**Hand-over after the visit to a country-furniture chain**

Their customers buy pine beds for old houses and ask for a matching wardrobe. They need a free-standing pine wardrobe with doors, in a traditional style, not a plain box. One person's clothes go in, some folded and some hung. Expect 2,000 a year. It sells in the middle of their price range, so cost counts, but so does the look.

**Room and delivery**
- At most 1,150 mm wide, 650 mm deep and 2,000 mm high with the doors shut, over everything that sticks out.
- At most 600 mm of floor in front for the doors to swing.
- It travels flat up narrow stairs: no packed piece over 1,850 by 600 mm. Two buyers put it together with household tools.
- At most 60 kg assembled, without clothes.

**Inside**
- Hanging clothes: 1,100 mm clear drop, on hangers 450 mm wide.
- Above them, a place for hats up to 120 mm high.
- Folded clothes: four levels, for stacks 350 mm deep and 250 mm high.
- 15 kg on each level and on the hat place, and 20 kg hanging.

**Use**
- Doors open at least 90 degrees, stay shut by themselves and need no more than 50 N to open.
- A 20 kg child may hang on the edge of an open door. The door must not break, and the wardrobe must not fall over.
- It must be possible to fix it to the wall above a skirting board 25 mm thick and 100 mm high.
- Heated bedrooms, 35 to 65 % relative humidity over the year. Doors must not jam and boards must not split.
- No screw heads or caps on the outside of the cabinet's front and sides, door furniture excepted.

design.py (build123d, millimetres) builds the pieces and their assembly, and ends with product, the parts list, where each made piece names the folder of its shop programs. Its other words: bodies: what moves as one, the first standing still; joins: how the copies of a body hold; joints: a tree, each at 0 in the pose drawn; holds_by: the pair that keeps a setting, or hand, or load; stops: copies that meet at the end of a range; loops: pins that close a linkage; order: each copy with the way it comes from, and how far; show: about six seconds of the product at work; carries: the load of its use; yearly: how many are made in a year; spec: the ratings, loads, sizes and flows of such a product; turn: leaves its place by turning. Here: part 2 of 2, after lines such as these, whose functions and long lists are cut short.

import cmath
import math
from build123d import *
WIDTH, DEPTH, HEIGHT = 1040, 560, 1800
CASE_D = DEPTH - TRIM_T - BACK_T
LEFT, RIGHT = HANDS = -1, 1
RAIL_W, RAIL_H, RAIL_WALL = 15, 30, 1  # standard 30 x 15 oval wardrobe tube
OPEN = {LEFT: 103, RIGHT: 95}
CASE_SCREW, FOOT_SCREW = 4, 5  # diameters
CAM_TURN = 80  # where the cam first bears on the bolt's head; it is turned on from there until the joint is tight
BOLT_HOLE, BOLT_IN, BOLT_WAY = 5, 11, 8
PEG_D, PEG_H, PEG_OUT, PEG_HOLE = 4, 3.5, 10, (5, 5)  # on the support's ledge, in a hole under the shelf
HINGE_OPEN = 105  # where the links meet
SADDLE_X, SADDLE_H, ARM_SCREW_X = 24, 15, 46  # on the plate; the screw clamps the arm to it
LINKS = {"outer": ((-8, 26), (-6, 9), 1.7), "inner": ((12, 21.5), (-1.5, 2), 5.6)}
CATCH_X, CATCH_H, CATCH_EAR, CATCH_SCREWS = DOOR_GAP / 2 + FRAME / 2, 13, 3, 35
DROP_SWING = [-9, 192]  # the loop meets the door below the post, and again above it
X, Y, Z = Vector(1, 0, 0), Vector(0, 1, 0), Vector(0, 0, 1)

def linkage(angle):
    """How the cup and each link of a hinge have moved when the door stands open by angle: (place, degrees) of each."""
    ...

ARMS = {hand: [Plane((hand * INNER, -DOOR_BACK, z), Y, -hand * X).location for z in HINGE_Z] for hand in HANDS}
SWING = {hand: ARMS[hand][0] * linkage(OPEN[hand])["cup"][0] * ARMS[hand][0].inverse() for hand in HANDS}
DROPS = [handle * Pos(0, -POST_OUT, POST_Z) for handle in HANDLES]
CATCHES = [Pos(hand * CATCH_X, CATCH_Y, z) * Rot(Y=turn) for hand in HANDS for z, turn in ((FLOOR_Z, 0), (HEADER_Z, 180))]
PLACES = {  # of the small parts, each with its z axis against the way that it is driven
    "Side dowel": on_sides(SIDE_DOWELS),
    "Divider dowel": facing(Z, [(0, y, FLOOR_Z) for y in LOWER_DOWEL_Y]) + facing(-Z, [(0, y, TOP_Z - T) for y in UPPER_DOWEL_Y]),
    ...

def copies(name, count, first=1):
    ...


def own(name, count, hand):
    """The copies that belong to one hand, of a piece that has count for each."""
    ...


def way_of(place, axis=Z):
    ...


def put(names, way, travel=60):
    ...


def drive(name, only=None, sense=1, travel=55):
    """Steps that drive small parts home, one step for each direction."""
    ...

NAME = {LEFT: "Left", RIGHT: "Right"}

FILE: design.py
def door_frame(hand):
    """Hinge stile, bottom rail, lower panel, middle rail, upper panel, top rail, free stile."""
    side, n = NAME[hand], 1 + (hand == RIGHT)
    return [f"{side} hinge stile-1", f"Bottom rail-{n}", f"Lower panel-{n}", f"Middle rail-{n}", f"{side} upper panel-1",
            f"{side} top rail-1", f"{side} free stile-1"]

def door_steps(hand):
    first, *inner, last = door_frame(hand)
    across, back, dowels = way_of(SWING[hand], -hand * X), way_of(SWING[hand], Y), own("Door dowel", 12, hand)
    hinges = zip(*(own(f"Hinge {name}", 3, hand) for name in ("cup", "outer link", "inner link", "arm")))
    return [put(own("Hinge plate", 3, hand), -hand * X), *drive("Plate screw", own("Plate screw", 6, hand)),
            {"group": f"{NAME[hand]} door", "steps": [
                {"put": [first]}, put(dowels[:6], across), put(inner[::2], across), put(inner[1::2], across, 400), put(dowels[6:], across), put(last, across),
                *[put(list(hinge), back) for hinge in hinges],
                *drive("Cup screw", own("Cup screw", 6, hand), travel=20), put(own("Cup cover", 3, hand), back),
                put(own("Strike", 2, hand), back), *drive("Strike screw", own("Strike screw", 4, hand)),
                put(own("Handle plate", 1, hand) + own("Handle drop", 1, hand), way_of(SWING[hand], -Y)),
                *drive("Handle screw", own("Handle screw", 2, hand))]},
            put(f"@{NAME[hand]} door", -Y, 100), *drive("Arm screw", own("Arm screw", 3, hand))]


def side_steps(hand):
    return [{"group": f"{NAME[hand]} side", "steps": [
                {"put": [f"{NAME[hand]} side-1"]}, put(own("Side plinth", 1, hand) + own("Side crown", 1, hand), hand * X),
                *[step for name, count in (("Moulding washer", 6), ("Moulding screw", 6), ("Cam bolt", 4), ("Side dowel", 8))
                  for step in drive(name, own(name, count, hand))]]},
            put(f"@{NAME[hand]} side", hand * X)]


def link_pin(hand, name, end):
    """The axis of a link's pin in the arms (end 0) or in the cups (1) of one door."""
    x, z = LINKS[name][end]
    return {"at": list((ARMS[hand][1] * linkage(OPEN[hand])[name][0] * Pos(x, 0, z)).position), "axis": [0, 0, hand]}


def door_at(hand, angle):
    """A door's joint when it stands open by angle. The joint lies between cups and outer links, so it turns further than the door."""
    now, drawn = (a - linkage(a)["outer"][1] for a in (angle, OPEN[hand]))
    return round(now - drawn, 2)


def pine(name):
    return {"folder": name.lower().replace(" ", "_"), "material": "pine", "finish": "pine"}


def steel(name, grams, finish="zinc steel", **more):
    return {"bought": name, "material": "mild steel", "finish": finish, "grams": grams, **more}


def wood_thread(d, pitch, length):
    return [{"male": True, "d": d, "pitch": -pitch, "from": [0, 0, 0], "to": [0, 0, -length]}]


def pan_screw(d, length, grams):
    return steel(f"pan-head wood screw {d} x {length}", grams, threads=wood_thread(d, round(0.45 * d, 2), length))


HINGE = "slide-on concealed hinge 35 mm with slotted plate and cup cover, half overlay, self-closing, 105 deg"
NICKEL = "nickel-plated steel"
CATCH = "light magnetic catch 46 x 15, strike plate 42 x 13, 1.5 kg"  # two a door let go at about 30 N
WASHER = steel("large or penny washer M4, 16 x 1.2, zinc steel", 1.8)
HANDLE = {"bought": "antique drop handle with back plate 90 x 24", "material": "zinc", "finish": "black paint"}
DOWEL = {"bought": "wood dowel 8 x 30, beech, fluted", "material": "beech", "finish": "beech", "grams": 1}
FEET = copies("Bun foot", 2) + copies("Rear foot", 2)

product = {
    "name": "Two-door pine wardrobe",
    "yearly": 2000,
    "pieces": {
        **{name: pine(name) for name in ("Floor", "Top", "Divider", "Header", "Front crown", "Side crown", "Front plinth", "Side plinth", "Plinth batten",
                                         "Bun foot", "Rear foot", "Shelf", "Middle rail", "Bottom rail", "Lower panel")},
        **{f"{side} {name}": pine(f"{side} {name}") for side in NAME.values() for name in ("side", "hinge stile", "free stile", "top rail", "upper panel")},
        "Back": {"folder": "back", "material": "MDF", "finish": "white paint"},
        "Hanging rail": {"folder": "hanging_rail", "material": "mild steel S235", "finish": "chrome"},
        "Steel weight": {"folder": "steel_weight", "material": "mild steel S235", "finish": "black paint"},
        "Hinge plate": steel(HINGE, 17, NICKEL, threads=[{"male": False, "d": 4, "pitch": 0.7, "from": [ARM_SCREW_X, 0, SADDLE_H], "to": [ARM_SCREW_X, 0, SADDLE_H - 10]}]),
        "Hinge arm": steel(HINGE, 30, NICKEL),
        "Hinge outer link": steel(HINGE, 5, NICKEL),
        "Hinge inner link": steel(HINGE, 6, NICKEL),
        "Hinge cup": steel(HINGE, 19, NICKEL),
        "Cup cover": steel(HINGE, 6, NICKEL, flexible=True),
        "Arm screw": {"bought": "ISO7045 M4x10"},
        "Catch housing": {"bought": CATCH, "material": "abs", "finish": "white plastic", "grams": 3.3},
        "Catch magnet": {"bought": CATCH, "material": "ferrite magnet between mild steel poles", "finish": "zinc steel", "grams": 6},
        "Strike": steel(CATCH, 4.2),
        "Handle plate": {**HANDLE, "grams": 26},
        "Handle drop": {**HANDLE, "grams": 9},
        "Rail holder": {"bought": "wardrobe rail holder for 30 x 15 oval tube", "material": "zinc", "finish": "chrome", "grams": 16},
        "Wall bracket": steel("slotted anti-tip bracket 80 x 60 x 20 x 2", 39),  # its screw and plug are chosen to suit the wall
        "Shelf pin": {"bought": "shelf support with plate and locating peg, 5 mm pin, 10 x 14, 15 kg", "material": "zinc", "finish": "nickel", "grams": 5},
        "Side dowel": DOWEL, "Divider dowel": DOWEL, "Foot dowel": DOWEL, "Plinth dowel": DOWEL,
        "Door dowel": {**DOWEL, "bought": "wood dowel 8 x 40, beech, fluted", "grams": 1.3},
        "Moulding washer": WASHER, "Seam washer": WASHER, "Bracket washer": WASHER,
        "Cam bolt": steel("cam connector bolt 34, wood thread, 5 mm hole, for 15 mm cam", 8.7, threads=wood_thread(6.2, 2.2, BOLT_IN)),
        "Cam": {"bought": "cabinet cam fitting 15 x 12, board 16, for bolt 24 or 34, zinc", "material": "zinc", "finish": "zinc", "grams": 7.4},
        "Nail": steel("nail 1.4 x 25, flat head 3.2, steel", 0.3),
        "Divider screw": {"bought": "WOOD 4x40"},
        "Foot screw": {"bought": "WOOD 5x50"},
        **{name: pan_screw(CASE_SCREW, 30, 3) for name in ("Moulding screw", "Batten screw", "Seam screw")},
        "Bracket screw": pan_screw(CASE_SCREW, 16, 2),
        "Weight screw": pan_screw(CASE_SCREW, 40, 4),
        "Plate screw": pan_screw(3.5, 16, 1.4),
        "Catch screw": pan_screw(3, 16, 1),
        **{name: {"bought": "WOOD 3.5x15"} for name in ("Holder screw", "Cup screw")},
        "Strike screw": {"bought": "WOOD 3x12"},
        "Handle screw": {"bought": "WOOD 2.5x16", "finish": "blackened steel"},
    },
    "bodies": {
        "carcass": [],
        **{f"{NAME[h]} door": door_frame(h) + [copy for name, count in (
            ("Door dowel", 12), ("Hinge cup", 3), ("Cup screw", 6), ("Cup cover", 3), ("Strike", 2), ("Strike screw", 4),
            ("Handle plate", 1), ("Handle screw", 2)) for copy in own(name, count, h)] for h in HANDS},
        **{f"{NAME[h]} {name} links": own(f"Hinge {name} link", 3, h) for h in HANDS for name in LINKS},
        **{f"{NAME[h]} drop": own("Handle drop", 1, h) for h in HANDS},
        **{f"Magnet {n}": [f"Catch magnet-{n}"] for n in range(1, 5)},
    },

    "joins": [
        ["Front plinth-1", "Plinth batten-1", "glue"],
        *[[copy, board, "glue"] for copy in copies("Plinth dowel", 4) for board in ("Front plinth-1", "Plinth batten-1")],
        *[[rail, bar, "glue"] for h in HANDS for rail in door_frame(h)[1::2] for bar in door_frame(h)[::6]],
        *[[copy, bar, "glue"] for h in HANDS for k, copy in enumerate(own("Door dowel", 12, h))
          for bar in (door_frame(h)[::6][k // 6], door_frame(h)[1::2][k % 6 // 2])],
        *[[copy, f"{NAME[h]} side-1", "glue"] for h in HANDS for copy in own("Side dowel", 8, h)],
        *[[copy, board, "glue"] for copy, board in zip(copies("Side dowel", 16), 2 * (3 * ["Floor-1"] + 3 * ["Top-1"] + 2 * ["Header-1"]))],
        *[[copy, board, "glue"] for copy, end in zip(copies("Divider dowel", 4), 2 * ["Floor-1"] + 2 * ["Top-1"]) for board in (end, "Divider-1")],
        *[[copy, board, "glue"] for k, copy in enumerate(copies("Foot dowel", 8)) for board in ("Floor-1", FEET[k // 2])],
        *[[door_frame(h)[k + 1], door_frame(h)[k], "rests"] for h in HANDS for k in (1, 3)],  # a panel floats, shut in by the grooves all round
        *[[f"Shelf-{k // 4 + 1}", copy, "rests"] for k, copy in enumerate(copies("Shelf pin", 16))],
        *[[cover, cup, "snap"] for cover, cup in zip(copies("Cup cover", 6), copies("Hinge cup", 6))],
        *[["Hanging rail-1", copy, "rests"] for copy in copies("Rail holder", 2)],
    ],

    "joints": [
        *[{"name": f"{NAME[h]} {name} links", "type": "hinge", "on": "carcass", "moves": f"{NAME[h]} {name} links", **link_pin(h, name, 0)}
          for h in HANDS for name in LINKS],
        *[{"name": f"{NAME[h]} door", "type": "hinge", "on": f"{NAME[h]} outer links", "moves": f"{NAME[h]} door", **link_pin(h, "outer", 1),
           "range": [door_at(h, 0), door_at(h, HINGE_OPEN)],
           "holds_by": "hand"} for h in HANDS],  # free, but the hinges' springs draw it home and two magnets keep it shut
        *[{"name": f"Magnet {n}", "type": "slide", "on": "carcass", "moves": f"Magnet {n}", "at": list((catch * Pos(Z=CATCH_H / 2)).position),
           "axis": [0, 1, 0], "range": [0, 0.6]} for n, catch in enumerate(CATCHES, 1)],  # the poles settle on the strike
        *[{"name": f"{NAME[h]} drop", "type": "hinge", "on": f"{NAME[h]} door", "moves": f"{NAME[h]} drop", "at": list(drop.position),
           "axis": way_of(drop, -X), "range": DROP_SWING, "holds_by": "hand"} for h, drop in zip(HANDS, DROPS)],
    ],
    "loops": [{"between": [f"{NAME[h]} inner links", f"{NAME[h]} door"], **link_pin(h, "inner", 1)} for h in HANDS],
    "stops": [
        *[{"joint": f"{NAME[h]} door", "at": door_at(h, 0), "between": [own("Strike", 2, h)[0], own("Catch magnet", 2, h)[0]]} for h in HANDS],
        *[{"joint": f"{NAME[h]} door", "at": door_at(h, HINGE_OPEN), "between": [own(f"Hinge {name} link", 3, h)[0] for name in LINKS]} for h in HANDS],
    ],
    "order": [
        {"put": ["Floor-1"]},
        {"group": "Plinth", "steps": [{"put": ["Front plinth-1"]}, *drive("Plinth dowel"), put("Plinth batten-1", Y)]},
        put("@Plinth", -Z), *drive("Batten screw"),
        *drive("Divider dowel", copies("Divider dowel", 2)), put("Divider-1", Z),
        *drive("Divider dowel", copies("Divider dowel", 2, 3), -1), put("Top-1", Z), *drive("Divider screw"),
        *side_steps(LEFT), put("Header-1", X), *side_steps(RIGHT),
        *[{**put(copy, way_of(place), 20), "turn": {"at": list(place.position), "axis": way_of(place), "angle": CAM_TURN}}
          for copy, place in zip(copies("Cam", 8), PLACES["Cam"])],
        put("Front crown-1", -Y), *drive("Moulding screw", copies("Moulding screw", 4, 13)),
        *drive("Foot dowel"), put(FEET, -Z), *drive("Foot screw"),
        put(copies("Steel weight", 2), -Z), *drive("Weight screw"),
        put("Back-1", Y), put("Back-2", Y), *drive("Seam washer"), *drive("Seam screw"), *drive("Nail"),
        put(copies("Wall bracket", 2), Z), *drive("Bracket washer"), *drive("Bracket screw"),
        put("Rail holder-1", X), put("Rail holder-2", -X), *drive("Holder screw"),
        {"put": ["Hanging rail-1"], "path": [[0, 0, RAIL_H], [0, -CASE_D, 0]]},
        *drive("Shelf pin"), {"put": copies("Shelf", 4), "path": [[0, 0, 2 * PEG_H], [0, -CASE_D - 20, 0]]},
        *[put([f"Catch housing-{n}", f"Catch magnet-{n}"], -Y) for n in range(1, 5)], *drive("Catch screw"),
        *door_steps(LEFT), *door_steps(RIGHT),
    ],
    "show": [
        {"move": {"Left door": door_at(LEFT, 0), "Right door": door_at(RIGHT, 0)}, "seconds": 2},
        {"move": {"Left drop": 60, "Right drop": 60}, "seconds": 0.7},
        {"move": {"Right door": 0}, "seconds": 1.4},
        {"move": {"Left door": 0}, "seconds": 1.4},
        {"move": {"Left drop": 0, "Right drop": 0}, "seconds": 0.5},
    ],
    "carries": [*[{"on": [copy], "newtons": 150} for copy in copies("Shelf", 4)], {"on": ["Hanging rail-1"], "newtons": 200}],
    "spec": {"size": [None, None, HEIGHT], "grams": 57300},
}
